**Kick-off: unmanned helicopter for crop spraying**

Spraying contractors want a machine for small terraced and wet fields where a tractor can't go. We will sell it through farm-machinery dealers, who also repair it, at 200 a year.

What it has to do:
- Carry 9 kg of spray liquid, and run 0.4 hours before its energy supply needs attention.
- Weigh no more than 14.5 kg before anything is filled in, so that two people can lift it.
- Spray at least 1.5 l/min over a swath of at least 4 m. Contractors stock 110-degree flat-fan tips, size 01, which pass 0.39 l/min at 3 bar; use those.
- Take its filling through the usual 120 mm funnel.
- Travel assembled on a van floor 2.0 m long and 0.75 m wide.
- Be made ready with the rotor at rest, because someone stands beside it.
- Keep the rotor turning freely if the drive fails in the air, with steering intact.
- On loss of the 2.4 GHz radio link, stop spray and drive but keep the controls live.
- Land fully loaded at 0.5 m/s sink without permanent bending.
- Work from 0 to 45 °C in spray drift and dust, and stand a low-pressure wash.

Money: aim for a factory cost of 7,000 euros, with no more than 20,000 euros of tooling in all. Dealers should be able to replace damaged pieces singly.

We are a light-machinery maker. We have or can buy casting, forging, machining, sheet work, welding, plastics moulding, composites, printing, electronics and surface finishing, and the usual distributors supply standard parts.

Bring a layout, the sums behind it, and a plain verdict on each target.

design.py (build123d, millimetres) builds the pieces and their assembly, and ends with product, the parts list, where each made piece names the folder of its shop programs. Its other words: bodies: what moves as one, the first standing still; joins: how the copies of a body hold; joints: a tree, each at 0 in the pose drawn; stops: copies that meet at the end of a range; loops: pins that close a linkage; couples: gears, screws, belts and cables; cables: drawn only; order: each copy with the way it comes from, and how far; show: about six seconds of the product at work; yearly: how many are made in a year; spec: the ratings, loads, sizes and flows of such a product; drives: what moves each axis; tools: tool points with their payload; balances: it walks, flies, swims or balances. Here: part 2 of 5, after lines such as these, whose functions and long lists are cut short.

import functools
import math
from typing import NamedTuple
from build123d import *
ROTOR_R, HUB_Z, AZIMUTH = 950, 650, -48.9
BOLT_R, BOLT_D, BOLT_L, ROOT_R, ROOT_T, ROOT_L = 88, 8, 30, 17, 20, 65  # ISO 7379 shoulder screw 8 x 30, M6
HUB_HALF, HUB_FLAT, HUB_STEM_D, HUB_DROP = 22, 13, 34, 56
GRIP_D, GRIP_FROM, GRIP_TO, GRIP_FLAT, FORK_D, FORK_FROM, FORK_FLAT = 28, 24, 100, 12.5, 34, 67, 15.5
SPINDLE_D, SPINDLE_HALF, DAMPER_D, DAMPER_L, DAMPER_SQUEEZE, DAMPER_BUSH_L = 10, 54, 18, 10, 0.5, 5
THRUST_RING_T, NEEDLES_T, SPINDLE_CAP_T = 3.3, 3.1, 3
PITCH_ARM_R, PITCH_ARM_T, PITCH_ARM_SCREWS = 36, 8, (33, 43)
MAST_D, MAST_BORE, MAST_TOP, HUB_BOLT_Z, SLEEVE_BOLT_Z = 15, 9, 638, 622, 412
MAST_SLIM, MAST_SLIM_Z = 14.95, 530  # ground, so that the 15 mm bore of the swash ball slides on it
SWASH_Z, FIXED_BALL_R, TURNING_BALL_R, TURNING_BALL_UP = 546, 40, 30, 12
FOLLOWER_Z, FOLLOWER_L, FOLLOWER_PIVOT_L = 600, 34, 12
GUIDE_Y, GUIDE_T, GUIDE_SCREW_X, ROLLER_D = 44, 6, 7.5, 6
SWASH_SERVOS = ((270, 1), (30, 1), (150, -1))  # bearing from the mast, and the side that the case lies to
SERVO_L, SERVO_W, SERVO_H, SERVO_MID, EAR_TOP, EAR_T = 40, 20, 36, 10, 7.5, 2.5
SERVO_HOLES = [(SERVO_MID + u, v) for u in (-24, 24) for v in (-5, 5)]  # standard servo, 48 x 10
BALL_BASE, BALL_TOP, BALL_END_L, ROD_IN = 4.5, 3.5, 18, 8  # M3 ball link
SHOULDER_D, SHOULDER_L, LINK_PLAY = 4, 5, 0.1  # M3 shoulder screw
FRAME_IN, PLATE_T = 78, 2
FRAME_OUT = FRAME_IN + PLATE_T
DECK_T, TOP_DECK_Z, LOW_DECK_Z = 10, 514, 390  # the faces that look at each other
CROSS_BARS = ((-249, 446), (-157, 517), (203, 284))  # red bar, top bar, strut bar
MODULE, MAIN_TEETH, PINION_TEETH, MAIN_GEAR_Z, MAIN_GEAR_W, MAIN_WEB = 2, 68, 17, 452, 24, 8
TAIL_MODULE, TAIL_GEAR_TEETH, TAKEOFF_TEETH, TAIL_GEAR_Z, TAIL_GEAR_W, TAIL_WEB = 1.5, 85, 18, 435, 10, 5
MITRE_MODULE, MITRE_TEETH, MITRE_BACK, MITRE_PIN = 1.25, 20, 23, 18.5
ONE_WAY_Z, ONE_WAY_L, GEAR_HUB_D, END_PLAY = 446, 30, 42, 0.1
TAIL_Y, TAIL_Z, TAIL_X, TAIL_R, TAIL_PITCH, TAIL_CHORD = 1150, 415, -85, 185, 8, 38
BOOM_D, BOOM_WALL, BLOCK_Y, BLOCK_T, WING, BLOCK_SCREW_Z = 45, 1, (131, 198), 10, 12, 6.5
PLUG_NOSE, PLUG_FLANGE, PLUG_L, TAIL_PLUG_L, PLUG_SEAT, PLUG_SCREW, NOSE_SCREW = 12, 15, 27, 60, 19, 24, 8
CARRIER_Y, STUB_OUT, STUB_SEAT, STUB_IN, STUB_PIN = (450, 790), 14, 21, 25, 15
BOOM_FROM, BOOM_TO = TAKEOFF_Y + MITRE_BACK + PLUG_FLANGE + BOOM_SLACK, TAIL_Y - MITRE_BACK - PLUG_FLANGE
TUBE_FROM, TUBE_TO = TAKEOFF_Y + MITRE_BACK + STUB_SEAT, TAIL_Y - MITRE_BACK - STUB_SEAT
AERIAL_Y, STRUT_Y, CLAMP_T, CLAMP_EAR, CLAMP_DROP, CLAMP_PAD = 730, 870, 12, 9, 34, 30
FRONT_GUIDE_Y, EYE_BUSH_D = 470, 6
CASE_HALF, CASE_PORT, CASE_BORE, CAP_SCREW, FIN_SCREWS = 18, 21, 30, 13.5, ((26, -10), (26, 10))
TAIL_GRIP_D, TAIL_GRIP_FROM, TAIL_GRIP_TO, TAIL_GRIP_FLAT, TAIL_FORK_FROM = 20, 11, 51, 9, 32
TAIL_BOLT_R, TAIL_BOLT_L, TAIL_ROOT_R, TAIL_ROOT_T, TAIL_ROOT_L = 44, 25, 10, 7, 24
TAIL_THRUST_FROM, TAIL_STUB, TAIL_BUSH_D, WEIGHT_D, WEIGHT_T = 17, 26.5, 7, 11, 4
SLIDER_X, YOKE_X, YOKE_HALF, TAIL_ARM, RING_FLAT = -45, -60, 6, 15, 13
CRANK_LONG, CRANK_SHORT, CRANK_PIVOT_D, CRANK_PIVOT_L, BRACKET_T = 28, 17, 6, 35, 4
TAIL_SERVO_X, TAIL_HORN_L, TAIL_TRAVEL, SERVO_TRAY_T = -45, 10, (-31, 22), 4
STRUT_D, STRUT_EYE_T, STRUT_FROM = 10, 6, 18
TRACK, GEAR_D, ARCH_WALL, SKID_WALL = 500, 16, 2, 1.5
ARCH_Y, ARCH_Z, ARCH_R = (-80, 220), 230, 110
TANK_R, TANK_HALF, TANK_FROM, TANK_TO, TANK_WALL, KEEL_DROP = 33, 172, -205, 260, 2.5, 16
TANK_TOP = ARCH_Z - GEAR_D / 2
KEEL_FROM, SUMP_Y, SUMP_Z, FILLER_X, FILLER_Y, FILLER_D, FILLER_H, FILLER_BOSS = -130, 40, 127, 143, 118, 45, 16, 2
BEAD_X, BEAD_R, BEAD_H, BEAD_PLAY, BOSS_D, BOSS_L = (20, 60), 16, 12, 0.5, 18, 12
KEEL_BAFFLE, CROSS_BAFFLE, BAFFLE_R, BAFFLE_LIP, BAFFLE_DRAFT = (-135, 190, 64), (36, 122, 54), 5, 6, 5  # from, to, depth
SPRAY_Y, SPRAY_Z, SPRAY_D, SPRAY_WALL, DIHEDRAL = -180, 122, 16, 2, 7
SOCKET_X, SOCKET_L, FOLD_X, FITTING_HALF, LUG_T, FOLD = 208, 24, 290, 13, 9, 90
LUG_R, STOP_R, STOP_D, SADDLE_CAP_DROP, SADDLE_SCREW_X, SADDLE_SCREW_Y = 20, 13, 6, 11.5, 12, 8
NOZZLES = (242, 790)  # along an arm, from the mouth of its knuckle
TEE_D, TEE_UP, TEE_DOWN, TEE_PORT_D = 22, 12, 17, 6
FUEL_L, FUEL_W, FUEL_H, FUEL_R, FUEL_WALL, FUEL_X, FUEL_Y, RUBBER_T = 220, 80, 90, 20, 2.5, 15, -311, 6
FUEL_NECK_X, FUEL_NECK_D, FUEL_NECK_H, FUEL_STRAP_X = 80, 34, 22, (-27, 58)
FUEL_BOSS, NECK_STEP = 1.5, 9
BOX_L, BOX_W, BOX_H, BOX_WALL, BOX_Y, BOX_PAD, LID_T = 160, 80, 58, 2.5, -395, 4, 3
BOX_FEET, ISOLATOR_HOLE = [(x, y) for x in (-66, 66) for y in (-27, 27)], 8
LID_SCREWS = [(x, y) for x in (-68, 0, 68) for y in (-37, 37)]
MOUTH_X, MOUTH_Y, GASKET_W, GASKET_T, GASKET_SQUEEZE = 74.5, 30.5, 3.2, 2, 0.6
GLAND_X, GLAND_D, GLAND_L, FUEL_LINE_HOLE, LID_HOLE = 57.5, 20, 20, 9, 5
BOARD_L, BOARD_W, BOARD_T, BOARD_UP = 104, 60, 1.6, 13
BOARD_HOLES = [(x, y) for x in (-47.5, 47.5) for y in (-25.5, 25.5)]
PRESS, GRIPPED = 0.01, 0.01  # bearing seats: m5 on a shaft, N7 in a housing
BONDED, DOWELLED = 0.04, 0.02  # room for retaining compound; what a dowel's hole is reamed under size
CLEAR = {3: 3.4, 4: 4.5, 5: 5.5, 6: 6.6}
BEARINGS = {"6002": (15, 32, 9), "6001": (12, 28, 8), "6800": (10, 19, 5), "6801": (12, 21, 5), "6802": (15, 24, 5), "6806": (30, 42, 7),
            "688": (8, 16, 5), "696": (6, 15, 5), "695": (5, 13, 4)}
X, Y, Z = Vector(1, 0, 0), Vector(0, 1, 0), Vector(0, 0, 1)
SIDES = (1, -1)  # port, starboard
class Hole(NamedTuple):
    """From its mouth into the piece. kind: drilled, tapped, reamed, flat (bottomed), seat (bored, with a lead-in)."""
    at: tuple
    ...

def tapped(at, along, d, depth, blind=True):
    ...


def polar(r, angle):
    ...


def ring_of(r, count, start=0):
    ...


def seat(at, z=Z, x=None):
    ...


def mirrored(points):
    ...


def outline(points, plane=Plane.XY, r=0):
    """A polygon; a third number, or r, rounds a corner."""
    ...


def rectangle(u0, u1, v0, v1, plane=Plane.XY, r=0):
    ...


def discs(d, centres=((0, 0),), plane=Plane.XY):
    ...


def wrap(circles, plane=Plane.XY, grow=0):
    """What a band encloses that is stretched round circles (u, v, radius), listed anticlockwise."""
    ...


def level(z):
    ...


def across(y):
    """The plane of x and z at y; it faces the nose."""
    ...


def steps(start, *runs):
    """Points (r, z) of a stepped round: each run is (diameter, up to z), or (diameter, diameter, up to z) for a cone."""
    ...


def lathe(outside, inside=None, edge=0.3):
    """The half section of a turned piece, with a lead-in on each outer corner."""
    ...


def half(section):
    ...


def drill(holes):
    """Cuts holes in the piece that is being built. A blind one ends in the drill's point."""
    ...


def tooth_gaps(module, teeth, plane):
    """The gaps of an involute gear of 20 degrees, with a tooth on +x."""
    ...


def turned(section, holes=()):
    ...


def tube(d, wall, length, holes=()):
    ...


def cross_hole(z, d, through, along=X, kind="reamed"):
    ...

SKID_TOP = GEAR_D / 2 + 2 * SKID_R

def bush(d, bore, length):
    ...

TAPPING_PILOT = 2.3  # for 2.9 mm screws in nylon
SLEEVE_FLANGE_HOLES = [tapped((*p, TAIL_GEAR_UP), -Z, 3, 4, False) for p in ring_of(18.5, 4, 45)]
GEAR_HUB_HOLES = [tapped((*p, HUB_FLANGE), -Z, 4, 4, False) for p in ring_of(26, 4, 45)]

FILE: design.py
MAIN_GEAR_HOLES = [Hole((*h.at[:2], MAIN_WEB), -Z, CLEAR[4], MAIN_WEB) for h in GEAR_HUB_HOLES]
TAIL_GEAR_HOLES = [Hole((*h.at[:2], TAIL_WEB), -Z, CLEAR[3], TAIL_WEB) for h in SLEEVE_FLANGE_HOLES]


def dished_gear(module, teeth, width, web, bore, holes, window_r, cut=True):
    with BuildPart() as piece:
        extrude(discs(module * (teeth + 2)), width)
        extrude(discs(module * (teeth - 9), plane=level(web)), width, mode=Mode.SUBTRACT)
        extrude(discs(bore), web, mode=Mode.SUBTRACT)
        extrude(discs(22, ring_of(window_r, 8)), web, mode=Mode.SUBTRACT)
        drill(holes)
        if cut:
            extrude(tooth_gaps(module, teeth, Plane.XY), width, mode=Mode.SUBTRACT)
    return piece.part


def make_main_gear(cut=True):
    return dished_gear(MODULE, MAIN_TEETH, MAIN_GEAR_W, MAIN_WEB, GEAR_HUB_D + 0.05, MAIN_GEAR_HOLES, 45, cut)


def make_tail_drive_gear(cut=True):
    return dished_gear(TAIL_MODULE, TAIL_GEAR_TEETH, TAIL_GEAR_W, TAIL_WEB, 28.05, TAIL_GEAR_HOLES, 41, cut)


MAST_Z = LOW_DECK_Z - DECK_T
MAST_HOLES = [cross_hole(z - MAST_Z, 5.1, MAST_D, Y, "drilled") for z in (SLEEVE_BOLT_Z, HUB_BOLT_Z)]


def mast_section(ground=True):
    slim = [(MAST_D, MAST_SLIM_Z - MAST_Z), (MAST_SLIM, MAST_TOP - MAST_Z)] if ground else [(MAST_D, MAST_TOP - MAST_Z)]
    return lathe(steps(0, *slim), steps(0, (MAST_BORE, MAST_TOP - MAST_Z)), 0.5)


def make_mast():
    return turned(mast_section(), MAST_HOLES)


# ======== Rotor head
HUB_MAST_BORE = Hole((0, 0, -HUB_DROP), Z, MAST_SLIM + 0.02, HUB_DROP - HUB_Z + MAST_TOP + 0.5, "seat")
HUB_SPINDLE_HOLES = [Hole((HUB_HALF, 0, 0), -X, 12, 2 * HUB_HALF), *[Hole((s * HUB_HALF, 0, 0), X * -s, DAMPER_D, DAMPER_L, "seat") for s in SIDES]]
HUB_FOLLOWER_HOLES = [tapped((0, s * HUB_FLAT, FOLLOWER_Z - HUB_Z), Y * -s, 3, HUB_FLAT - MAST_D / 2 + 0.3, False) for s in SIDES]
HUB_BOLT_HOLE = cross_hole(HUB_BOLT_Z - HUB_Z, 5.1, 2 * HUB_FLAT, Y, "drilled")


def make_rotor_hub():
    with BuildPart() as piece:
        extrude(discs(HUB_STEM_D, plane=level(-HUB_DROP)), HUB_DROP - HUB_FLAT)
        extrude(rectangle(-HUB_HALF, HUB_HALF, -HUB_FLAT, HUB_FLAT), HUB_FLAT, both=True)
        extrude(wrap([(0, 0, HUB_FLAT), (0, -2 * HUB_DROP, HUB_FLAT)], Plane.YZ), HUB_HALF, both=True, mode=Mode.INTERSECT)
        drill([HUB_MAST_BORE, HUB_BOLT_HOLE] + HUB_SPINDLE_HOLES + HUB_FOLLOWER_HOLES)
    return piece.part


SPINDLE = lathe(steps(-SPINDLE_HALF, (SPINDLE_D, SPINDLE_HALF)))
SPINDLE_HOLES = [tapped((0, 0, s * SPINDLE_HALF), Z * -s, 6, 13) for s in SIDES]


def make_spindle():
    return turned(SPINDLE, SPINDLE_HOLES)


def make_head_damper():
    return tube(DAMPER_D, (DAMPER_D - SPINDLE_D) / 2, DAMPER_L - DAMPER_BUSH_L + DAMPER_SQUEEZE)


DAMPER_BUSH = bush(DAMPER_D - 0.05, SPINDLE_D + 0.3, DAMPER_BUSH_L)


def make_damper_bush():
    """Shuts a damper's rubber in, and takes the rotor's torque once the rubber has given 0.15."""
    return turned(DAMPER_BUSH)


HEAD_SPACER = lathe(steps(0, (16, 1), (12.6, GRIP_FROM - HUB_HALF)), steps(0, (SPINDLE_D + 0.1, GRIP_FROM - HUB_HALF)), 0)


def make_head_spacer():
    return turned(HEAD_SPACER)


NEEDLES_FROM, SPINDLE_CAP_L = SPINDLE_HALF + THRUST_RING_T, THRUST_RING_T + NEEDLES_T + SPINDLE_CAP_T
THRUST_RING = lathe(steps(0, (18.9, THRUST_RING_T)), steps(0, (16, 0.3), (9.3, THRUST_RING_T)), 0.2)
SPINDLE_CAP = lathe(steps(0, (8.96, SPINDLE_CAP_L - SPINDLE_CAP_T), (17, SPINDLE_CAP_L)), steps(0, (6.3, SPINDLE_CAP_L)), 0.2)


def make_thrust_ring():
    """Hands the blade's pull, 4.5 kN in flight, from the outer ring of the outboard bearing to the needles."""
    return turned(THRUST_RING)


def make_spindle_cap():
    return turned(SPINDLE_CAP)


GRIP = lathe(steps(GRIP_FROM, (GRIP_D - 3, GRIP_D, GRIP_FROM + 3), (GRIP_D, FORK_FROM - 11), (GRIP_D, FORK_D, FORK_FROM - 4), (FORK_D, GRIP_TO - 2), (FORK_D, FORK_D - 4, GRIP_TO)),
             steps(GRIP_FROM, (19 - GRIPPED, GRIP_FROM + 5), (14, SPINDLE_HALF - 5), (19 - GRIPPED, GRIP_TO)))
GRIP_ARM_HOLES = [tapped((0, GRIP_FLAT, z), -Y, 3, GRIP_FLAT - 6.5, False) for z in PITCH_ARM_SCREWS]
GRIP_BOLT_HOLE = cross_hole(BOLT_R, BOLT_D + 0.02, 2 * FORK_FLAT)


def fork(start, end, gap, flat, bolt, corner):
    """Cuts a grip's fork, and the flats for its bolt and nut."""
    extrude(outline([(-gap / 2, start, corner), (gap / 2, start, corner), (gap / 2, end), (-gap / 2, end)], Plane.XZ), 20, both=True, mode=Mode.SUBTRACT)
    flats = [(flat, end), (flat, start + 4, 6), (flat + 4, start), (flat + 4, end)]
    for side in (flats, mirrored(flats)):
        extrude(outline(side, Plane.XZ), 20, both=True, mode=Mode.SUBTRACT)
    drill([bolt])


def make_blade_grip():
    """z runs along the blade from the mast's axis, x along the blade bolt, y to the leading edge.

    The fork is wider than the bearings' bore, so that both ears lie flat on the root, and the bolt's plain shank runs through both."""
    with BuildPart() as piece:
        revolve(half(GRIP), Axis.Z)
        fork(FORK_FROM, GRIP_TO, ROOT_T, FORK_FLAT, GRIP_BOLT_HOLE, 3.2)
        extrude(rectangle(-10, 10, GRIP_FLAT, GRIP_D, level(GRIP_FROM)), PITCH_ARM_SCREWS[1] + 7 - GRIP_FROM, mode=Mode.SUBTRACT)
        drill(GRIP_ARM_HOLES)
    return piece.part


ARM_PAD_T, ARM_FACE = 5, PITCH_ARM_R - BALL_BASE
PITCH_ARM_HOLES = [Hole((z, GRIP_FLAT + ARM_PAD_T, PITCH_ARM_T / 2), -Y, CLEAR[3], ARM_PAD_T) for z in PITCH_ARM_SCREWS]
PITCH_ARM_BALL_HOLE = tapped((0, ARM_FACE, PITCH_ARM_T / 2), -Y, 3, 7.5, False)


def make_pitch_arm():
    end, top = PITCH_ARM_SCREWS[1] + 5, GRIP_FLAT + ARM_PAD_T
    with BuildPart() as piece:
        extrude(outline([(end, GRIP_FLAT), (end, top, 2), (28, top, 4.5), (6, ARM_FACE, 3), (-4.5, ARM_FACE, 1.5), (-4.5, ARM_FACE - 7.5, 1.5),
                         (4, ARM_FACE - 7.5, 4.5), (26, GRIP_FLAT, 1)]), PITCH_ARM_T)
        drill(PITCH_ARM_HOLES + [PITCH_ARM_BALL_HOLE])
    return piece.part


# ======== Swashplate and links
FIXED_ARM_R, TURNING_ARM_R = FIXED_BALL_R - BALL_BASE, TURNING_BALL_R - BALL_BASE
FIXED_RING_SEAT = Hole((0, 0, 4), -Z, 42 + BONDED, 7.5, "seat")
FIXED_BALL_HOLES = [tapped((*polar(FIXED_ARM_R, a), 0), -Vector(polar(1, a)), 3, 7) for a, _ in SWASH_SERVOS]
GUIDE_PIN_HOLE = Hole((0, FIXED_ARM_R, 0), -Y, 4 - DOWELLED, 11, "reamed", True)


def star(d, reach, angles, plane, corner):
    """A ring with arms."""
    with BuildSketch(plane) as sketch:
        Circle(d / 2)
        for angle in angles:
            with Locations(polar(reach / 2, angle)):
                Rectangle(reach, 8, rotation=angle)
        fillet([v for v in sketch.vertices() if abs(Vector(v).length - d / 2) < 0.01 and
                any(abs(abs(Vector(v).cross(Vector(polar(1, a))).Z) - 4) < 0.01 for a in angles)], corner)
    return sketch.sketch


def make_swash_fixed_ring():
    with BuildPart() as piece:
        extrude(star(48, FIXED_ARM_R, [a for a, _ in SWASH_SERVOS] + [90], level(-5), 4.5), 9)
        extrude(discs(38), 5, both=True, mode=Mode.SUBTRACT)
        drill([FIXED_RING_SEAT, GUIDE_PIN_HOLE] + FIXED_BALL_HOLES)
    return piece.part


TURNING_RING_SEAT = Hole((0, 0, -4.5), Z, 25.97, TURNING_BALL_UP + 9, "seat")  # the swash ball lies level with the link balls, so that the two followers agree
TURNING_BALL_HOLES = [tapped((*polar(TURNING_ARM_R, a), TURNING_BALL_UP), -Vector(polar(1, a)), 3, 7) for a in (270, 90, 0, 180)]


def make_swash_turning_ring():
    with BuildPart() as piece:
        revolve(half(lathe(steps(-4.5, (30 - BONDED, 3.5), (33, TURNING_BALL_UP - 4.5)), edge=0)), Axis.Z)
        extrude(star(34, TURNING_ARM_R, (0, 90, 180, 270), level(TURNING_BALL_UP - 4.5), 4.5), 10.5)
        extrude(discs(24), 20, both=True, mode=Mode.SUBTRACT)
        drill([TURNING_RING_SEAT] + TURNING_BALL_HOLES)
    return piece.part


GUIDE_FOOT = TOP_DECK_Z + DECK_T - SWASH_Z
GUIDE_HOLES = [tapped((s * GUIDE_SCREW_X, GUIDE_FOOT, GUIDE_T / 2), Y, 3, 7) for s in SIDES]


def make_swash_guide():
    side = [(11.5, GUIDE_FOOT), (11.5, GUIDE_FOOT + 12, 3), (7, GUIDE_FOOT + 20, 4.5), (7, 20, 2)]
    with BuildPart() as piece:
        extrude(outline(side + mirrored(side)), GUIDE_T)
        extrude(wrap([(0, -15, ROLLER_D / 2 + 0.05), (0, 25, ROLLER_D / 2 + 0.05)]), GUIDE_T, mode=Mode.SUBTRACT)
        drill(GUIDE_HOLES)
    return piece.part


ROLLER_HALF = GUIDE_T / 2 + 1
GUIDE_ROLLER = lathe(steps(-ROLLER_HALF - 1.2, (9, -ROLLER_HALF), (ROLLER_D, ROLLER_HALF), (9, ROLLER_HALF + 1.2)), steps(-ROLLER_HALF - 1.2, (4.1, ROLLER_HALF + 1.2)), 0)


def make_guide_roller():
    """Floats on the guide pin and rolls in the guide's fork."""
    return turned(GUIDE_ROLLER)


LINK_T, PIVOT_D = SHOULDER_L - 2 * LINK_PLAY, SHOULDER_D + 0.05
FOLLOWER_W, FOLLOWER_BORE = FOLLOWER_PIVOT_L - 2 * LINK_PLAY, SHOULDER_D + 0.02  # long, close pivots keep the swashplate in phase with the hub
ELBOW_H = HUB_FLAT + FOLLOWER_PIVOT_L / 2 - LINK_PLAY
FOLLOWER_ARM_HOLES = [Hole((0, 0, FOLLOWER_W), -Z, FOLLOWER_BORE, FOLLOWER_W, "reamed"), tapped((FOLLOWER_L, 0, ELBOW_H), -Z, 3, 6)]


def make_follower_arm():
    with BuildPart() as piece:
        extrude(wrap([(0, 0, 4.5), (FOLLOWER_L, 0, 4.5)]), LINK_T)
        extrude(discs(8), FOLLOWER_W)
        extrude(discs(8, [(FOLLOWER_L, 0)]), ELBOW_H)
        drill(FOLLOWER_ARM_HOLES)
    return piece.part


FOLLOWER_LINK_L = math.hypot(FOLLOWER_L - TURNING_BALL_R, FOLLOWER_Z - SWASH_Z - TURNING_BALL_UP)
STUD_FROM = BALL_END_L - ROD_IN  # from the ball's centre
EYE_D = 14
FOLLOWER_LINK = lathe(steps(STUD_FROM, (3, BALL_END_L + 2.5), (6, FOLLOWER_LINK_L - 11), (6, EYE_D, FOLLOWER_LINK_L - 4), (EYE_D, FOLLOWER_LINK_L + 4.5)))
FOLLOWER_LINK_HOLE = cross_hole(FOLLOWER_LINK_L, FOLLOWER_BORE, FOLLOWER_W, Y)


def make_follower_link():
    with BuildPart() as piece:
        revolve(half(FOLLOWER_LINK), Axis.Z)
        extrude(rectangle(-EYE_D, EYE_D, -FOLLOWER_W / 2, FOLLOWER_W / 2), 2 * FOLLOWER_LINK_L, mode=Mode.INTERSECT)
        drill([FOLLOWER_LINK_HOLE])
    return piece.part


def link_rod(length, d=4):
    """Threaded M3 at both ends, for ball ends whose centres are `length` apart."""
    return lathe(steps(STUD_FROM, (3, BALL_END_L + 2.5), (d, length - BALL_END_L - 2.5), (3, length - STUD_FROM)))


# ======== Tail boom and tail drive
BOOM_L, BOOM_BORE = BOOM_TO - BOOM_FROM, BOOM_D - 2 * BOOM_WALL
BOOM_PLUG_D = BOOM_BORE - 0.25  # slides into the tube as drawn
BOOM_HOLES = [Hole(tuple(Z * (BOOM_L - PLUG_SCREW + PLUG_FLANGE) + side * s * BOOM_D / 2), side * -s, CLEAR[3], 2) for side in (X, Y) for s in SIDES]


def make_tail_boom():
    return tube(BOOM_D, BOOM_WALL, BOOM_L, BOOM_HOLES)


def plug_section(length, *hollow):
    return lathe(steps(0, (CASE_BORE - 0.04, PLUG_NOSE), (BOOM_D, PLUG_FLANGE), (BOOM_PLUG_D, length)),
                 steps(0, (16 - GRIPPED, 5), (13, PLUG_SEAT - 5 - END_PLAY), (16 - GRIPPED, PLUG_SEAT - END_PLAY), *hollow))


BOOM_PLUG, TAIL_PLUG = plug_section(PLUG_L, (36, PLUG_L)), plug_section(TAIL_PLUG_L, (33, PLUG_SCREW + 5), (39, TAIL_PLUG_L))
BOOM_PLUG_HOLES, TAIL_NOSE_HOLES = ([tapped(tuple(Z * NOSE_SCREW + side * s * CASE_BORE / 2), side * -s, 3, 6) for s in SIDES] for side in (X, Y))
TAIL_PLUG_HOLES = [tapped(tuple(Z * PLUG_SCREW + side * s * BOOM_PLUG_D / 2), side * -s, 3, 5.3, False) for side in (X, Y) for s in SIDES] + TAIL_NOSE_HOLES


def make_boom_plug():
    """Holds the torque tube's front bearings. It is screwed into the bulkhead, and slides in the boom."""
    return turned(BOOM_PLUG, BOOM_PLUG_HOLES)


def make_tail_plug():
    """Holds the rear bearings and carries the tail case; it goes one diameter deep into the boom, whose wall four screws draw onto it."""
    return turned(TAIL_PLUG, TAIL_PLUG_HOLES)


CARRIER = lathe(steps(-4.5, (BOOM_PLUG_D, 4.5)), steps(-4.5, (17, -2.5), (21 - GRIPPED, 4.5)))
RING_BORE, RING_CORD, RING_GROOVE_W = 38, 3, 4  # O-ring 38 x 3, squeezed 17% in the boom


def make_bearing_carrier():
    """Finds its own place in the boom, where an O-ring holds it."""
    with BuildPart() as piece:
        revolve(half(CARRIER), Axis.Z)
        revolve(rectangle(RING_BORE / 2, BOOM_D / 2, -RING_GROOVE_W / 2, RING_GROOVE_W / 2, Plane.XZ), Axis.Z, mode=Mode.SUBTRACT)
    return piece.part


TORQUE_TUBE_D, TUBE_L = 10, TUBE_TO - TUBE_FROM
TUBE_HOLES = [cross_hole(z, 2.5, TORQUE_TUBE_D) for z in (STUB_PIN, TUBE_L - STUB_PIN)]


def make_torque_tube():
    return tube(TORQUE_TUBE_D, 1, TUBE_L, TUBE_HOLES)


TUBE_SLEEVE = lathe(steps(-6, (14, -2.5), (12 + PRESS, 6)), steps(-6, (TORQUE_TUBE_D + 0.2, 6)), 0.2)


def make_tube_sleeve():
    """Bonded on the tube as drawn, it gives a bearing its seat."""
    return turned(TUBE_SLEEVE)


TUBE_STUB = lathe(steps(-STUB_OUT, (8, PLUG_SEAT), (TORQUE_TUBE_D, STUB_SEAT), (7.9, STUB_SEAT + STUB_IN)))
STUB_HOLES = [cross_hole(MITRE_PIN - MITRE_BACK, 2.5, 8), cross_hole(STUB_SEAT + STUB_PIN, 2.5, 8)]


def make_tube_stub():
    return turned(TUBE_STUB, STUB_HOLES)


SLIT, BLOCK_EAR_UP = 3.2, 33
BOOM_SEAT = Hole((0, 0, BLOCK_T), -Z, BOOM_D, BLOCK_T, "seat")
BLOCK_EDGE_HOLES = [tapped((s * FRAME_IN, v * BLOCK_SCREW_Z, BLOCK_T / 2), X * -s, 4, 9.5) for s in SIDES for v in SIDES]
BLOCK_TRAY_HOLES = [tapped((x, -WING, BLOCK_T / 2), Y, 3, 7, False) for x in (TAIL_SERVO_X - 7, TAIL_SERVO_X + 9)]
BLOCK_CLAMP_HOLE = Hole((-CLAMP_EAR, BLOCK_EAR_UP, BLOCK_T / 2), X, CLEAR[4], 2 * CLAMP_EAR)


def make_boom_block():
    with BuildPart() as piece:
        with BuildSketch() as plan:
            Circle(BOOM_D / 2 + 4.5)
            Rectangle(2 * FRAME_IN, 2 * WING)
            Rectangle(2 * CLAMP_EAR, BLOCK_EAR_UP + 6, align=(Align.CENTER, Align.MIN))
            fillet([v for v in plan.vertices() if abs(Vector(v).length - BOOM_D / 2 - 4.5) < 0.01], 4.2)
            with Locations((-47, 0), (47, 0)):
                SlotOverall(34, 10, mode=Mode.SUBTRACT)
            Rectangle(SLIT, 2 * BLOCK_EAR_UP, align=(Align.CENTER, Align.MIN), mode=Mode.SUBTRACT)
        extrude(amount=BLOCK_T)
        drill([BOOM_SEAT, BLOCK_CLAMP_HOLE] + BLOCK_EDGE_HOLES + BLOCK_TRAY_HOLES)
    return piece.part


SERVO_TRAY_Y = sum(BLOCK_Y) / 2
TAIL_SERVO = seat((TAIL_SERVO_X, SERVO_TRAY_Y + SERVO_MID, TAIL_Z - WING - SERVO_TRAY_T - EAR_TOP - EAR_T), -Z, -Y)
SERVO_TRAY_FIXINGS = [(h.at[0] - TAIL_SERVO_X, y - SERVO_TRAY_Y) for y in BLOCK_Y for h in BLOCK_TRAY_HOLES]
SERVO_TRAY_HOLES = ([tapped((v, u - SERVO_MID, SERVO_TRAY_T), -Z, 3, SERVO_TRAY_T, False) for u, v in SERVO_HOLES]
                    + [Hole((*p, SERVO_TRAY_T), -Z, CLEAR[3], SERVO_TRAY_T) for p in SERVO_TRAY_FIXINGS])


def make_tail_servo_tray():
    reach = BLOCK_Y[1] - SERVO_TRAY_Y + 6
    with BuildPart() as piece:
        extrude(rectangle(-15, 15, -reach, reach, r=3), SERVO_TRAY_T)
        extrude(rectangle(-10.6, 10.6, -20.4, 20.4, r=2.2), SERVO_TRAY_T, mode=Mode.SUBTRACT)
        drill(SERVO_TRAY_HOLES)
    return piece.part


CLAMP_SEAT = Hole((0, 0, CLAMP_T), -Z, BOOM_D, CLAMP_T, "seat")
CLAMP_BOLT_HOLE = Hole((-CLAMP_EAR, -CLAMP_DROP, CLAMP_T / 2), X, CLEAR[4], 2 * CLAMP_EAR)
CLAMP_PAD_HOLES = [tapped((s * 9, CLAMP_PAD, CLAMP_T / 2), -Y, 3, 5.8) for s in SIDES]


def make_boom_clamp():
    with BuildPart() as piece:
        with BuildSketch() as plan:
            Circle(BOOM_D / 2 + 3)
            Rectangle(26, CLAMP_PAD, align=(Align.CENTER, Align.MIN))
            Rectangle(2 * CLAMP_EAR, CLAMP_DROP + 6, align=(Align.CENTER, Align.MAX))
            fillet([v for v in plan.vertices() if abs(Vector(v).length - BOOM_D / 2 - 3) < 0.01 and abs(v.Y) > 1], 4.2)
            Rectangle(SLIT, 2 * CLAMP_DROP, align=(Align.CENTER, Align.MAX), mode=Mode.SUBTRACT)
        extrude(amount=CLAMP_T)
        drill([CLAMP_SEAT, CLAMP_BOLT_HOLE] + CLAMP_PAD_HOLES)
    return piece.part


def make_aerial_mount():
    screws = [(h.at[0], 0) for h in CLAMP_PAD_HOLES]
    with BuildPart() as piece:
        revolve(half([(0, 0), (16, 0), (27, 3), (27, 5.5), (0, 5.5)]), Axis.Z)
        extrude(discs(CLEAR[3], screws), 5.5, mode=Mode.SUBTRACT)
        extrude(discs(6.5, screws, level(3)), 3, mode=Mode.SUBTRACT)
    return piece.part


STRUT_FOOT = Vector(FRAME_OUT + STRUT_EYE_T / 2, *CROSS_BARS[2])
STRUT_HEAD = Vector(CLAMP_EAR + STRUT_EYE_T / 2, STRUT_Y, TAIL_Z - CLAMP_DROP)
STRUT_L = (STRUT_HEAD - STRUT_FOOT).length - 2 * STRUT_FROM
STRUT_LEAN = math.degrees(math.asin((STRUT_FOOT.X - STRUT_HEAD.X) / (STRUT_HEAD - STRUT_FOOT).length))


def make_tail_strut():
    return tube(STRUT_D, 1, STRUT_L)


def make_strut_end():
    """Its eye lies in the xy plane; its socket leans toward +z."""
    socket = Plane(seat((0, 0, 0), Vector(math.cos(math.radians(STRUT_LEAN)), 0, math.sin(math.radians(STRUT_LEAN)))))
    with BuildPart() as piece:
        extrude(wrap([(0, 0, 6), (12, 0, 4.5)]), STRUT_EYE_T / 2, both=True)
        loft([discs(5, plane=socket.offset(10)), discs(14, plane=socket.offset(STRUT_FROM - 2))])
        extrude(discs(14, plane=socket.offset(STRUT_FROM - 2)), 22)
        extrude(discs(STRUT_D + 0.2, plane=socket.offset(STRUT_FROM)), 20, mode=Mode.SUBTRACT)
        extrude(discs(EYE_BUSH_D + 0.2), STRUT_EYE_T, both=True, mode=Mode.SUBTRACT)
    return piece.part


EYE_BUSH = bush(EYE_BUSH_D, 4.2, STRUT_EYE_T)


def make_eye_bush():
    """Takes a bolt's clamp through nylon."""
    return turned(EYE_BUSH)


CASE_FRONT, CASE_FLOOR = -MITRE_BACK - PLUG_NOSE, 14.5
CASE_NOSE_BORE = Hole((0, CASE_FRONT, 0), Y, CASE_BORE, -CASE_FRONT - 7, "seat")
CASE_CROSS_BORES = [Hole((-CASE_HALF, 0, 0), X, CASE_BORE, CASE_HALF + CASE_FLOOR, "seat"), Hole((CASE_FLOOR, 0, 0), X, 15 - GRIPPED, 5, "seat"),
                    Hole((CASE_FLOOR + 5, 0, 0), X, 11, CASE_PORT - CASE_FLOOR - 5)]
CASE_CAP_HOLES = [tapped((-CASE_HALF, y * CAP_SCREW, z * CAP_SCREW), X, 3, 6) for y in SIDES for z in SIDES]
CASE_SCREW_Y = -MITRE_BACK - NOSE_SCREW
CASE_NOSE_HOLES = [Hole((0, CASE_SCREW_Y, s * CASE_HALF), Z * -s, CLEAR[3], 3.4) for s in SIDES]
CASE_BRACKET_HOLES = [tapped((-13, CASE_SCREW_Y + 7, -CASE_HALF), Z, 3, 5)]
CASE_FIN_HOLES = [tapped((-PLATE_T / 2, y, z), -X, 3, 7, False) for y, z in FIN_SCREWS]


def make_tail_case():
    """The tail shaft lies on its x axis."""
    with BuildPart() as piece:
        extrude(outline([(CASE_FRONT, -CASE_HALF), (CASE_HALF + 14, -CASE_HALF, 6), (CASE_HALF + 14, CASE_HALF, 6), (CASE_FRONT, CASE_HALF)],
                        Plane.YZ.offset(-CASE_HALF)), CASE_HALF + CASE_PORT)
        for x0, x1 in ((-CASE_HALF, -PLATE_T / 2 - 7), (-PLATE_T / 2, CASE_PORT)):  # leaves a tongue for the fin
            extrude(rectangle(x0, x1, CASE_HALF, 2 * CASE_HALF), CASE_HALF, both=True, mode=Mode.SUBTRACT)
        drill([CASE_NOSE_BORE] + CASE_CROSS_BORES + CASE_CAP_HOLES + CASE_NOSE_HOLES + CASE_BRACKET_HOLES + CASE_FIN_HOLES)
    return piece.part


CAP_T = 3  # its z = 0 lies on the case
CAP_SEAT_AT = MITRE_BACK - CASE_HALF
CAP_SEAT = Hole((0, 0, CAP_SEAT_AT), Z, 15 - GRIPPED, 5, "seat")
CAP_HOLES = [Hole((x * CAP_SCREW, y * CAP_SCREW, CAP_T), -Z, CLEAR[3], CAP_T) for x in SIDES for y in SIDES]


def make_case_cap():
    with BuildPart() as piece:
        extrude(rectangle(-CASE_HALF, CASE_HALF, -CASE_HALF, CASE_HALF, r=4.5), CAP_T)
        extrude(discs(CASE_BORE - 0.04), -3)
        extrude(discs(25), CAP_SEAT_AT + 6.5)
        extrude(discs(21, plane=level(-3)), 3 + CAP_SEAT_AT, mode=Mode.SUBTRACT)
        extrude(discs(11), 2 * CASE_HALF, mode=Mode.SUBTRACT)
        drill([CAP_SEAT] + CAP_HOLES)
    return piece.part


def make_tail_fin():
    """Drawn in y and z about the tail shaft; its foot guards the tail rotor."""
    with BuildPart() as piece:
        extrude(outline([(CASE_HALF + 1, -38, 6), (CASE_HALF + 1, 26, 4), (-18, 30, 6), (2, 98, 6), (24, 98, 6), (47, 20, 30), (47, -40, 40), (14, -196, 10),
                         (-38, -196, 10), (-42, -48, 8)]), PLATE_T)
        for window in ([(-28, -62), (25, -54), (15, -112), (-27, -112)], [(-27, -124), (13, -124), (3, -182), (-26, -182)], [(-2, 41), (25, 38), (15, 84), (10, 84)]):
            extrude(outline(window, r=2.4), PLATE_T, mode=Mode.SUBTRACT)
        extrude(discs(CLEAR[3], FIN_SCREWS), PLATE_T, mode=Mode.SUBTRACT)
    return piece.part


# ======== Tail rotor
TAIL_SHAFT = lathe(steps(TAIL_X - 7, (6, CASE_FLOOR + 5.5)))
TAIL_SHAFT_HOLES = [cross_hole(TAIL_X, 2, 6), cross_hole(-MITRE_PIN, 2.5, 6)]


def make_tail_shaft():
    return turned(TAIL_SHAFT, TAIL_SHAFT_HOLES)


MITRE_TOE = 8.5
SHAFT_SPACER = lathe(steps(0, (8.5, MITRE_TOE + CASE_FLOOR - END_PLAY)), steps(0, (6.1, MITRE_TOE + CASE_FLOOR - END_PLAY)))


def make_tail_shaft_spacer():
    """Hands the tail rotor's thrust from the gear to the port bearing."""
    return turned(SHAFT_SPACER)


TAIL_HUB = lathe(steps(-TAIL_STUB, (5, -TAIL_GRIP_FROM), (6.8, -8), (14, 8), (6.8, TAIL_GRIP_FROM), (5, TAIL_STUB)))
TAIL_HUB_HOLES = [*[tapped((0, 0, s * TAIL_STUB), Z * -s, 3, 8.5) for s in SIDES], cross_hole(0, 6.02, 14), cross_hole(0, 2, 14, Y)]


def make_tail_hub():
    return turned(TAIL_HUB, TAIL_HUB_HOLES)


TAIL_LUG_Z, TAIL_LUG_T = YOKE_HALF + SHOULDER_L, 5
TAIL_LUG = polar(TAIL_ARM, 90 + TAIL_PITCH)
TAIL_GRIP_BEARING_D, TAIL_GRIP_BEARING_W = BEARINGS["695"][1:]
TAIL_GRIP_SEATS = [Hole((0, 0, TAIL_LUG_Z), Z, TAIL_GRIP_BEARING_D - GRIPPED, TAIL_GRIP_FROM + TAIL_GRIP_BEARING_W - TAIL_LUG_Z, "seat"),
                   Hole((0, 0, TAIL_GRIP_TO), -Z, TAIL_GRIP_BEARING_D - GRIPPED, TAIL_GRIP_TO - TAIL_THRUST_FROM, "seat")]
TAIL_GRIP_BORE = Hole((0, 0, TAIL_GRIP_TO), -Z, 8.5, TAIL_GRIP_TO - TAIL_LUG_Z)
TAIL_LUG_HOLE = tapped((*TAIL_LUG, TAIL_LUG_Z), Z, 3, TAIL_LUG_T, False)
TAIL_BOLT_HOLE = cross_hole(TAIL_BOLT_R, TAIL_BUSH_D, 2 * TAIL_GRIP_FLAT)


def make_tail_grip():
    with BuildPart() as piece:
        extrude(discs(TAIL_GRIP_D, plane=level(TAIL_LUG_Z)), TAIL_GRIP_TO - TAIL_LUG_Z)
        extrude(wrap([(0, 0, TAIL_GRIP_D / 2), (*TAIL_LUG, 3.5)], level(TAIL_LUG_Z)), TAIL_LUG_T)
        drill(TAIL_GRIP_SEATS + [TAIL_GRIP_BORE, TAIL_LUG_HOLE])
        fork(TAIL_FORK_FROM, TAIL_GRIP_TO, TAIL_ROOT_T, TAIL_GRIP_FLAT, TAIL_BOLT_HOLE, 2.1)
    return piece.part


TAIL_COLLAR_L = TAIL_STUB - TAIL_GRIP_BEARING_W - TAIL_THRUST_FROM - NEEDLES_T
TAIL_COLLAR = lathe(steps(0, (12.4, TAIL_COLLAR_L - 0.4), (7, TAIL_COLLAR_L)), steps(0, (5.05, TAIL_COLLAR_L)), 0)


def make_tail_thrust_collar():
    """Backs the needles, which carry the 1.2 kN that a blade and its grip pull."""
    return turned(TAIL_COLLAR)


TAIL_EAR_T = TAIL_GRIP_FLAT - TAIL_ROOT_T / 2
TAIL_BUSH_FROM = 0.15  # it ends short of the root, so that the nut draws the ears onto it
TAIL_BUSH = lathe(steps(TAIL_BUSH_FROM, (TAIL_BUSH_D - 0.02, TAIL_EAR_T), (WEIGHT_D, TAIL_EAR_T + WEIGHT_T)), steps(TAIL_BUSH_FROM, (SHOULDER_D + 0.02, TAIL_EAR_T + WEIGHT_T)), 0.2)


def make_tail_blade_bush():
    """Carries the bolt through the whole thickness of an ear. Its head is a counterweight to the blade's twist toward flat pitch."""
    return turned(TAIL_BUSH)


SLEEVE_END = SLIDER_X - YOKE_X + 4  # the slider's z = 0 lies between its bearings, and z points outboard
SLIDER = lathe(steps(-7, (10.4, -5), (8, SLEEVE_END)), steps(-7, (6.04, SLEEVE_END)), 0.2)


def make_slider_sleeve():
    return turned(SLIDER)


YOKE_BORE = Hole((0, 0, 5), Z, 8 + BONDED, SLEEVE_END - 5, "reamed")
YOKE_HOLES = [tapped((s * TAIL_ARM, s * -YOKE_HALF, SLIDER_X - YOKE_X), Y * s, 3, 6) for s in SIDES]


def make_slider_yoke():
    with BuildPart() as piece:
        extrude(rectangle(-TAIL_ARM - 4, TAIL_ARM + 4, -YOKE_HALF, YOKE_HALF, level(SLEEVE_END - 8), 1.5), 8)
        extrude(discs(10.4, plane=level(5)), SLEEVE_END - 13)
        drill([YOKE_BORE] + YOKE_HOLES)
    return piece.part


CRANK_DROP = CASE_HALF + BRACKET_T
RING_SEAT = Hole((0, 0, 5), -Z, 16 + BONDED, 10, "seat")
RING_PIN_HOLES = [tapped((0, s * RING_FLAT, 0), Y * -s, 3, 5.3, False) for s in SIDES]


def make_slider_ring():
    """The bell crank's fork lies over its two flats, and pushes on two pins, above and below the shaft, so that the sleeve doesn't cock."""
    with BuildPart() as piece:
        with BuildSketch(level(-6.5)) as plan:
            Circle(10.5)
            Rectangle(8, 2 * RING_FLAT)
            fillet([v for v in plan.vertices() if abs(abs(v.X) - 4) < 0.01 and abs(v.Y) < RING_FLAT - 1], 4.2)
        extrude(amount=11.5)
        extrude(discs(13), 7, both=True, mode=Mode.SUBTRACT)
        drill([RING_SEAT] + RING_PIN_HOLES)
    return piece.part


TAIL_LINK_L = YOKE_X - TAIL_X
TAIL_LINK_HOLES = [Hole((x, 0, LINK_T), -Z, PIVOT_D, LINK_T, "reamed") for x in (0, TAIL_LINK_L)]


def make_tail_link():
    with BuildPart() as piece:
        extrude(wrap([(0, 0, 3.8), (TAIL_LINK_L, 0, 3.8)]), LINK_T)
        drill(TAIL_LINK_HOLES)
    return piece.part


BRACKET_FIXINGS = [(0, CASE_SCREW_Y), CASE_BRACKET_HOLES[0].at[:2]]
BRACKET_BOSS = 5.5
BRACKET_HOLES = [tapped((SLIDER_X, -CRANK_LONG, BRACKET_T), -Z, 5, BRACKET_T + BRACKET_BOSS, False), *[Hole((*p, BRACKET_T), -Z, CLEAR[3], BRACKET_T) for p in BRACKET_FIXINGS]]


def make_crank_bracket():
    with BuildPart() as piece:
        extrude(wrap([(SLIDER_X, -CRANK_LONG, 6), (*BRACKET_FIXINGS[0], 3.8), (*BRACKET_FIXINGS[1], 6)]), BRACKET_T)
        extrude(discs(11, [(SLIDER_X, -CRANK_LONG)]), -BRACKET_BOSS)
        drill(BRACKET_HOLES)
    return piece.part


PRONG_IN, PRONG_OUT, CRANK_FOOT, CRANK_HUB_R = RING_FLAT + 0.2, CRANK_PIVOT_L - CASE_HALF - LINK_PLAY, LINK_PLAY - CASE_HALF, 5  # z = 0 is level with the tail shaft
PRONG_SLOT = [(0, CRANK_LONG + y, PIVOT_D / 2) for y in (-0.3, 1.6)]
BELL_CRANK_HOLES = [Hole((0, 0, PRONG_OUT), -Z, CRANK_PIVOT_D + 0.02, PRONG_OUT - CRANK_FOOT, "reamed"), tapped((CRANK_SHORT, 0, -PRONG_IN), -Z, 3, PRONG_OUT - PRONG_IN, False)]


def make_bell_crank():
    fork_plan = [(0, 0, CRANK_HUB_R), (0, CRANK_LONG + 1, 4.6)]
    with BuildPart() as piece:
        with BuildSketch(level(-PRONG_OUT)) as plan:
            add(wrap(fork_plan))
            add(wrap([(0, 0, CRANK_HUB_R), (CRANK_SHORT, 0, 3.5)]))
            fillet(plan.vertices().sort_by_distance((CRANK_HUB_R, CRANK_HUB_R, 0))[0], 4.2)
        extrude(amount=PRONG_OUT - PRONG_IN)
        extrude(wrap(fork_plan), PRONG_OUT, both=True)
        extrude(discs(2 * CRANK_HUB_R - 1), CRANK_FOOT)
        extrude(rectangle(CRANK_HUB_R + 1, 2 * CRANK_LONG, -PRONG_IN, PRONG_IN, Plane.YZ, 4.2), CRANK_HUB_R + 1, both=True, mode=Mode.SUBTRACT)
        extrude(wrap(PRONG_SLOT), PRONG_OUT, both=True, mode=Mode.SUBTRACT)
        drill(BELL_CRANK_HOLES)
    return piece.part


# ======== Spray system
BEAD_OFF = math.sqrt((BEAD_R + GEAR_D / 2 + BEAD_PLAY) ** 2 - (BEAD_R - BEAD_H + GEAR_D / 2) ** 2)

BEAD_Y = (ARCH_Y[0] + BEAD_OFF, ARCH_Y[1] - BEAD_OFF)


def baffle(start, end, depth, wall):
    """Sinks a trough into the tank's top. Liquid passes under it, and air round its ends."""
    run, r = Vector(end) - Vector(start), BAFFLE_R + wall
    mouth, lip = r + depth * math.tan(math.radians(BAFFLE_DRAFT)), BAFFLE_LIP - wall
    side = [(r, -depth - wall, r - 1), (mouth, 0.2 - wall, lip), (mouth + lip, 0.2 - wall), (mouth + lip, BEAD_R)]
    extrude(outline(side + mirrored(side), Plane(Vector(start), x_dir=Z.cross(run), z_dir=run)), run.length, mode=Mode.SUBTRACT)
    for at in (start, end):
        revolve(Pos(*at) * half([(0, -depth - wall), *side, (0, BEAD_R)]), Axis((*at, 0), Z), mode=Mode.SUBTRACT)


def make_spray_tank(wall=None):
    """Origin under the mast, on the top. With `wall`, the solid that lies so far inside its skin."""
    if wall is None:
        with BuildPart() as piece:
            add(make_spray_tank(0))
            add(make_spray_tank(TANK_WALL), mode=Mode.SUBTRACT)
            drill(TANK_HOLES)
        return piece.part
    side, front, rear = TANK_HALF - TANK_R, TANK_FROM + TANK_R, TANK_TO - TANK_R
    top, chine, keel = -TANK_R, -TANK_R - 2, -TANK_R - KEEL_DROP
    with BuildPart() as piece:
        extrude(outline([(-side, top), (-side, chine), (0, keel), (side, chine), (side, top)], across(rear)), rear - front)
        extrude(outline([(front, top), (front, chine), (KEEL_FROM, keel), (rear, keel), (rear, top)], Plane.YZ),
                side, both=True, mode=Mode.INTERSECT)
        offset(amount=TANK_R - wall, kind=Kind.ARC)
        low = SUMP_Z - TANK_TOP + wall
        revolve(Pos(0, SUMP_Y) * half([(0, low), (15 - wall / 2, low, 6 - wall), (55 - 1.5 * wall, low + 24 - wall), (0, low + 24 - wall)]), Axis((0, SUMP_Y, 0), Z))
        boss = [(0, -55 + wall), (14 - wall, -55 + wall), (33 - wall, top - 6.5, 12 - wall), (31 - wall, FILLER_BOSS - wall, 5 - wall), (0, FILLER_BOSS - wall)]  # a flat for the neck
        revolve(Pos(FILLER_X, FILLER_Y) * half(boss), Axis((FILLER_X, FILLER_Y, 0), Z))
        for y in BEAD_Y:  # beads bear on the arches, and keep the tank from sliding
            for s in SIDES:
                near, far, up = s * (BEAD_X[0] + wall), s * (BEAD_X[1] - wall), BEAD_H - BEAD_R
                revolve(Pos(0, y, up) * outline([(near, 0), (far, 0), (far, BEAD_R - wall, 12 - wall), (near, BEAD_R - wall, 12 - wall)]), Axis((0, y, up), X))
        baffle((0, KEEL_BAFFLE[0]), (0, KEEL_BAFFLE[1]), KEEL_BAFFLE[2], wall)
        for s in SIDES:
            baffle((s * CROSS_BAFFLE[0], SUMP_Y), (s * CROSS_BAFFLE[1], SUMP_Y), CROSS_BAFFLE[2], wall)
    return piece.part


TANK_HOLES = [Hole((FILLER_X, FILLER_Y, FILLER_BOSS), -Z, FILLER_D - NECK_STEP, TANK_WALL + 1, "flat"), Hole((0, SUMP_Y, SUMP_Z - TANK_TOP), Z, BOSS_D, TANK_WALL + 1, "flat")]


def make_centre_tube():
    return tube(SPRAY_D, SPRAY_WALL, 2 * (SOCKET_X + SOCKET_L), CENTRE_TUBE_HOLES)


CENTRE_TUBE_HOLES = [Hole(tuple(Z * (SOCKET_X + SOCKET_L) - along * SPRAY_D / 2), along, TEE_PORT_D, SPRAY_WALL + 1) for along in (Y, -X)]
ARM_L = SOCKET_L + NOZZLES[1] - 4
ARM_TUBE_HOLES = [Hole((0, -SPRAY_D / 2, SOCKET_L + NOZZLES[0]), Y, TEE_PORT_D, SPRAY_WALL + 1)]


def make_arm_tube():
    return tube(SPRAY_D, SPRAY_WALL, ARM_L, ARM_TUBE_HOLES)


SOCKET_D, SADDLE_TOP, SADDLE_LOW = SPRAY_D + 0.1, 14, -13  # about the boom's axis
LUG_Z, WASHER_T, BARB_X, SADDLE_END = -11, 1, 239, 268
SKID_DROP = SKID_TOP - SPRAY_Z
SADDLE_HOLES = [Hole((SOCKET_X - FOLD_X, 0, 0), X, SOCKET_D, SOCKET_L, "flat"), Hole((SOCKET_X - FOLD_X, 0, 0), X, 6, BARB_X - SOCKET_X + 2, blind=True),
                Hole((TRACK / 2 - FOLD_X, -LUG_R, SKID_DROP), Y, GEAR_D, 2 * LUG_R, "flat")]
SADDLE_TOP_HOLES = [tapped((BARB_X - FOLD_X, 0, SADDLE_TOP), -Z, 6, 10), Hole((0, 0, LUG_Z + LUG_T), -Z, 6.1, LUG_T),
                    *[Hole((*polar(STOP_R, 180 + s * FOLD / 2), LUG_Z + LUG_T), -Z, STOP_D - DOWELLED, LUG_T, "reamed") for s in SIDES]]
SADDLE_SCREWS = [(x * SADDLE_SCREW_X, y * SADDLE_SCREW_Y) for x in SIDES for y in SIDES]
SADDLE_LOW_HOLES = [tapped((TRACK / 2 - FOLD_X + x, y, SADDLE_LOW), Z, 3, 7) for x, y in SADDLE_SCREWS]
SADDLE_CAP_HOLES = [Hole((x, -SADDLE_CAP_DROP, y), Y, CLEAR[3], SADDLE_CAP_DROP - 1) for x, y in SADDLE_SCREWS]


def make_boom_saddle():
    """Ends the centre tube, sits on a skid, and carries an arm's hinge, which is its z axis."""
    with BuildPart() as piece:
        extrude(rectangle(SOCKET_X - FOLD_X, SADDLE_END - FOLD_X, -FITTING_HALF, FITTING_HALF, level(SADDLE_LOW), 2), SADDLE_TOP - SADDLE_LOW)
        extrude(wrap([(0, 0, LUG_R), (-2 * FITTING_HALF, 0, FITTING_HALF - 1)], level(LUG_Z)), LUG_T)
        drill(SADDLE_HOLES + SADDLE_TOP_HOLES + SADDLE_LOW_HOLES)
    return piece.part


def make_saddle_cap():
    """Clamps the skid, which lies on its z axis, to the saddle."""
    reach = SADDLE_SCREW_X + 4
    with BuildPart() as piece:
        extrude(rectangle(-reach, reach, -SADDLE_CAP_DROP, -1, r=1), FITTING_HALF, both=True)
        extrude(discs(GEAR_D), FITTING_HALF, both=True, mode=Mode.SUBTRACT)
        drill(SADDLE_CAP_HOLES)
    return piece.part


KNUCKLE_FROM, KNUCKLE_TO, KNUCKLE_LOW, KNUCKLE_TOP, KNUCKLE_BARB = 22, 64, -4, 20, 32
KNUCKLE_LUG_Z = LUG_Z + LUG_T + WASHER_T
ARM_WAY = Vector(math.cos(math.radians(DIHEDRAL)), 0, math.sin(math.radians(DIHEDRAL)))
ARM_MOUTH = Vector(KNUCKLE_TO, 0, 9.5)
KNUCKLE_SOCKET_HOLES = [Hole(tuple(ARM_MOUTH + ARM_WAY * 2), -ARM_WAY, SOCKET_D, SOCKET_L + 2, "flat"),
                        Hole(tuple(ARM_MOUTH), -ARM_WAY, 6, KNUCKLE_TO - KNUCKLE_BARB + 2, blind=True)]
KNUCKLE_TOP_HOLES = [tapped((KNUCKLE_BARB, 0, KNUCKLE_TOP), -Z, 6, 11), Hole((0, 0, KNUCKLE_LUG_Z + LUG_T), -Z, 6.1, LUG_T)]


def make_arm_knuckle():
    """The stop pin runs in its curved slot."""
    with BuildPart() as piece:
        extrude(rectangle(KNUCKLE_FROM, KNUCKLE_TO, -FITTING_HALF, FITTING_HALF, level(KNUCKLE_LOW), 2), KNUCKLE_TOP - KNUCKLE_LOW)
        extrude(wrap([(0, 0, LUG_R), (2 * FITTING_HALF, 0, FITTING_HALF - 1)], level(KNUCKLE_LUG_Z)), LUG_T)
        with BuildSketch(level(KNUCKLE_LUG_Z)):
            swing = FOLD / 2 - math.degrees(0.15 / STOP_R)
            SlotArc(Edge.make_circle(STOP_R, start_angle=180 - swing, end_angle=180 + swing), STOP_D + 0.3)
        extrude(amount=LUG_T, mode=Mode.SUBTRACT)
        drill(KNUCKLE_SOCKET_HOLES + KNUCKLE_TOP_HOLES)
    return piece.part


def make_friction_washer():
    with BuildPart() as piece:
        extrude(discs(2 * LUG_R), WASHER_T)
        extrude(discs(6.3), WASHER_T, mode=Mode.SUBTRACT)
        extrude(discs(STOP_D + 0.3, [(STOP_R, 0)]), WASHER_T, mode=Mode.SUBTRACT)
    return piece.part


TEE = lathe(steps(-TEE_DOWN, (14, TEE_D, -TEE_DOWN + 6), (TEE_D, TEE_UP - 2), (TEE_D, TEE_D - 4, TEE_UP)), edge=0)
NOZZLE_HOLE = tapped((0, 0, -TEE_DOWN), Z, 8, TEE_DOWN - 6, False)
TEE_HOLES = [NOZZLE_HOLE, cross_hole(0, SOCKET_D, TEE_D, X, "flat")]
END_TEE_HOLES = [NOZZLE_HOLE, Hole((-TEE_D / 2, 0, 0), X, SOCKET_D, TEE_D / 2 + 4.5, "flat")]
FEED_TEE_D = 31
FEED_TEE = lathe(steps(-TEE_DOWN, (14, FEED_TEE_D, -TEE_DOWN + 8.5), (FEED_TEE_D, TEE_UP - 3), (FEED_TEE_D, FEED_TEE_D - 6, TEE_UP)), edge=0)
FEED_HOLES = [Hole((0, FEED_TEE_D / 2, 0), -Y, 10.5, 1, "flat"), tapped((0, FEED_TEE_D / 2, 0), -Y, 6, 9, False)]
FEED_TEE_HOLES = [NOZZLE_HOLE, cross_hole(0, SOCKET_D, FEED_TEE_D, X, "flat"), *FEED_HOLES]


def make_nozzle_tee():
    return turned(TEE, TEE_HOLES)


def make_end_tee():
    return turned(TEE, END_TEE_HOLES)


def make_feed_tee():
    return turned(FEED_TEE, FEED_TEE_HOLES)


# ======== Nose
FUEL_HOLES = [Hole((FUEL_NECK_X, 0, FUEL_H + FUEL_BOSS), -Z, FUEL_NECK_D - NECK_STEP, FUEL_WALL + 1, "flat")]


def make_fuel_tank(wall=None):
    """With `wall`, the solid that lies so far inside its skin."""
    with BuildPart() as piece:
        if wall is None:
            add(make_fuel_tank(0))
            add(make_fuel_tank(FUEL_WALL), mode=Mode.SUBTRACT)
            drill(FUEL_HOLES)
        else:
            with Locations((0, 0, FUEL_H / 2)):
                Box(FUEL_L - 2 * wall, FUEL_W - 2 * wall, FUEL_H - 2 * wall)
            fillet(piece.edges(), FUEL_R - wall)
            boss = [(0, -20), (27 - wall, -20), (27 - wall, -wall, 7 - wall), (0, -wall)]  # a flat for the neck
            revolve(Pos(FUEL_NECK_X, 0, FUEL_H + FUEL_BOSS) * half(boss), Axis((FUEL_NECK_X, 0, 0), Z))
    return piece.part


def make_tank_pad():
    reach = FUEL_W / 2 - FUEL_R
    with BuildPart() as piece:
        extrude(rectangle(-70, 70, -reach, reach, r=5), RUBBER_T)
    return piece.part


SWITCH_AT, VENT_AT, RIM_T = (BOX_L / 2, 18, 34), (0, 0), 5


def round_mouth(out, plane=Plane.XY):
    """The outline that lies `out` beyond the box's mouth."""
    return rectangle(-MOUTH_X - out, MOUTH_X + out, -MOUTH_Y - out, MOUTH_Y + out, plane, 3 + out)


def make_electronics_box():
    """The gasket lies in a rebate of its rim, inside the lid's screws; no screw hole goes through."""
    _, switch_y, switch_z = SWITCH_AT
    with BuildPart() as piece:
        extrude(rectangle(-BOX_L / 2, BOX_L / 2, -BOX_W / 2, BOX_W / 2, r=4), BOX_H)
        extrude(rectangle(BOX_WALL - BOX_L / 2, BOX_L / 2 - BOX_WALL, BOX_WALL - BOX_W / 2, BOX_W / 2 - BOX_WALL, level(BOX_WALL), 1.5), BOX_H - BOX_WALL - RIM_T, mode=Mode.SUBTRACT)
        extrude(round_mouth(0, level(BOX_H)), -RIM_T, mode=Mode.SUBTRACT)
        extrude(round_mouth(GASKET_W + 0.3, level(BOX_H)), GASKET_SQUEEZE - GASKET_T, mode=Mode.SUBTRACT)
        extrude(discs(8, [(x, y - math.copysign(1.5, y)) for x, y in LID_SCREWS], level(BOX_H - 13)), 13 - RIM_T)
        extrude(discs(7, BOARD_HOLES), BOARD_UP)
        extrude(discs(8, BOX_FEET), 12)
        for s in SIDES:  # ribs guard the switch
            extrude(rectangle(switch_y - 12, switch_y + 12, switch_z + s * 10 - 1.2, switch_z + s * 10 + 1.2, Plane.YZ.offset(BOX_L / 2), 1), 6)
        extrude(discs(TAPPING_PILOT, LID_SCREWS, level(BOX_H)), -10, mode=Mode.SUBTRACT)
        extrude(discs(TAPPING_PILOT, BOARD_HOLES, level(BOARD_UP)), -7, mode=Mode.SUBTRACT)
        extrude(discs(TAPPING_PILOT, BOX_FEET), 10, mode=Mode.SUBTRACT)
        extrude(discs(GLAND_D + 0.4, [(s * GLAND_X, 0) for s in SIDES]), BOX_WALL, mode=Mode.SUBTRACT)
        extrude(discs(5, [VENT_AT]), BOX_WALL, mode=Mode.SUBTRACT)
        extrude(rectangle(switch_y - 9.6, switch_y + 9.6, switch_z - 6.45, switch_z + 6.45, Plane.YZ.offset(BOX_L / 2)), -BOX_WALL, mode=Mode.SUBTRACT)
    return piece.part


def make_lid_gasket():
    """Closed-cell foam, squeezed 30%."""
    with BuildPart() as piece:
        extrude(round_mouth(GASKET_W), GASKET_T)
        extrude(round_mouth(0), GASKET_T, mode=Mode.SUBTRACT)
    return piece.part


RECEIVER_X, RECEIVER_LEAD_X = 48, 20


def make_box_lid():
    with BuildPart() as piece:
        extrude(round_mouth(-0.3), -5)  # a lip sets it on the box, and keeps it flat on the gasket
        extrude(round_mouth(-2.3), -5, mode=Mode.SUBTRACT)
        extrude(rectangle(-BOX_L / 2, BOX_L / 2, -BOX_W / 2, BOX_W / 2, r=4), LID_T)
        extrude(discs(CLEAR[3], LID_SCREWS), LID_T, mode=Mode.SUBTRACT)
        extrude(discs(LID_HOLE, [(RECEIVER_LEAD_X, 0)]), LID_T, mode=Mode.SUBTRACT)
    return piece.part
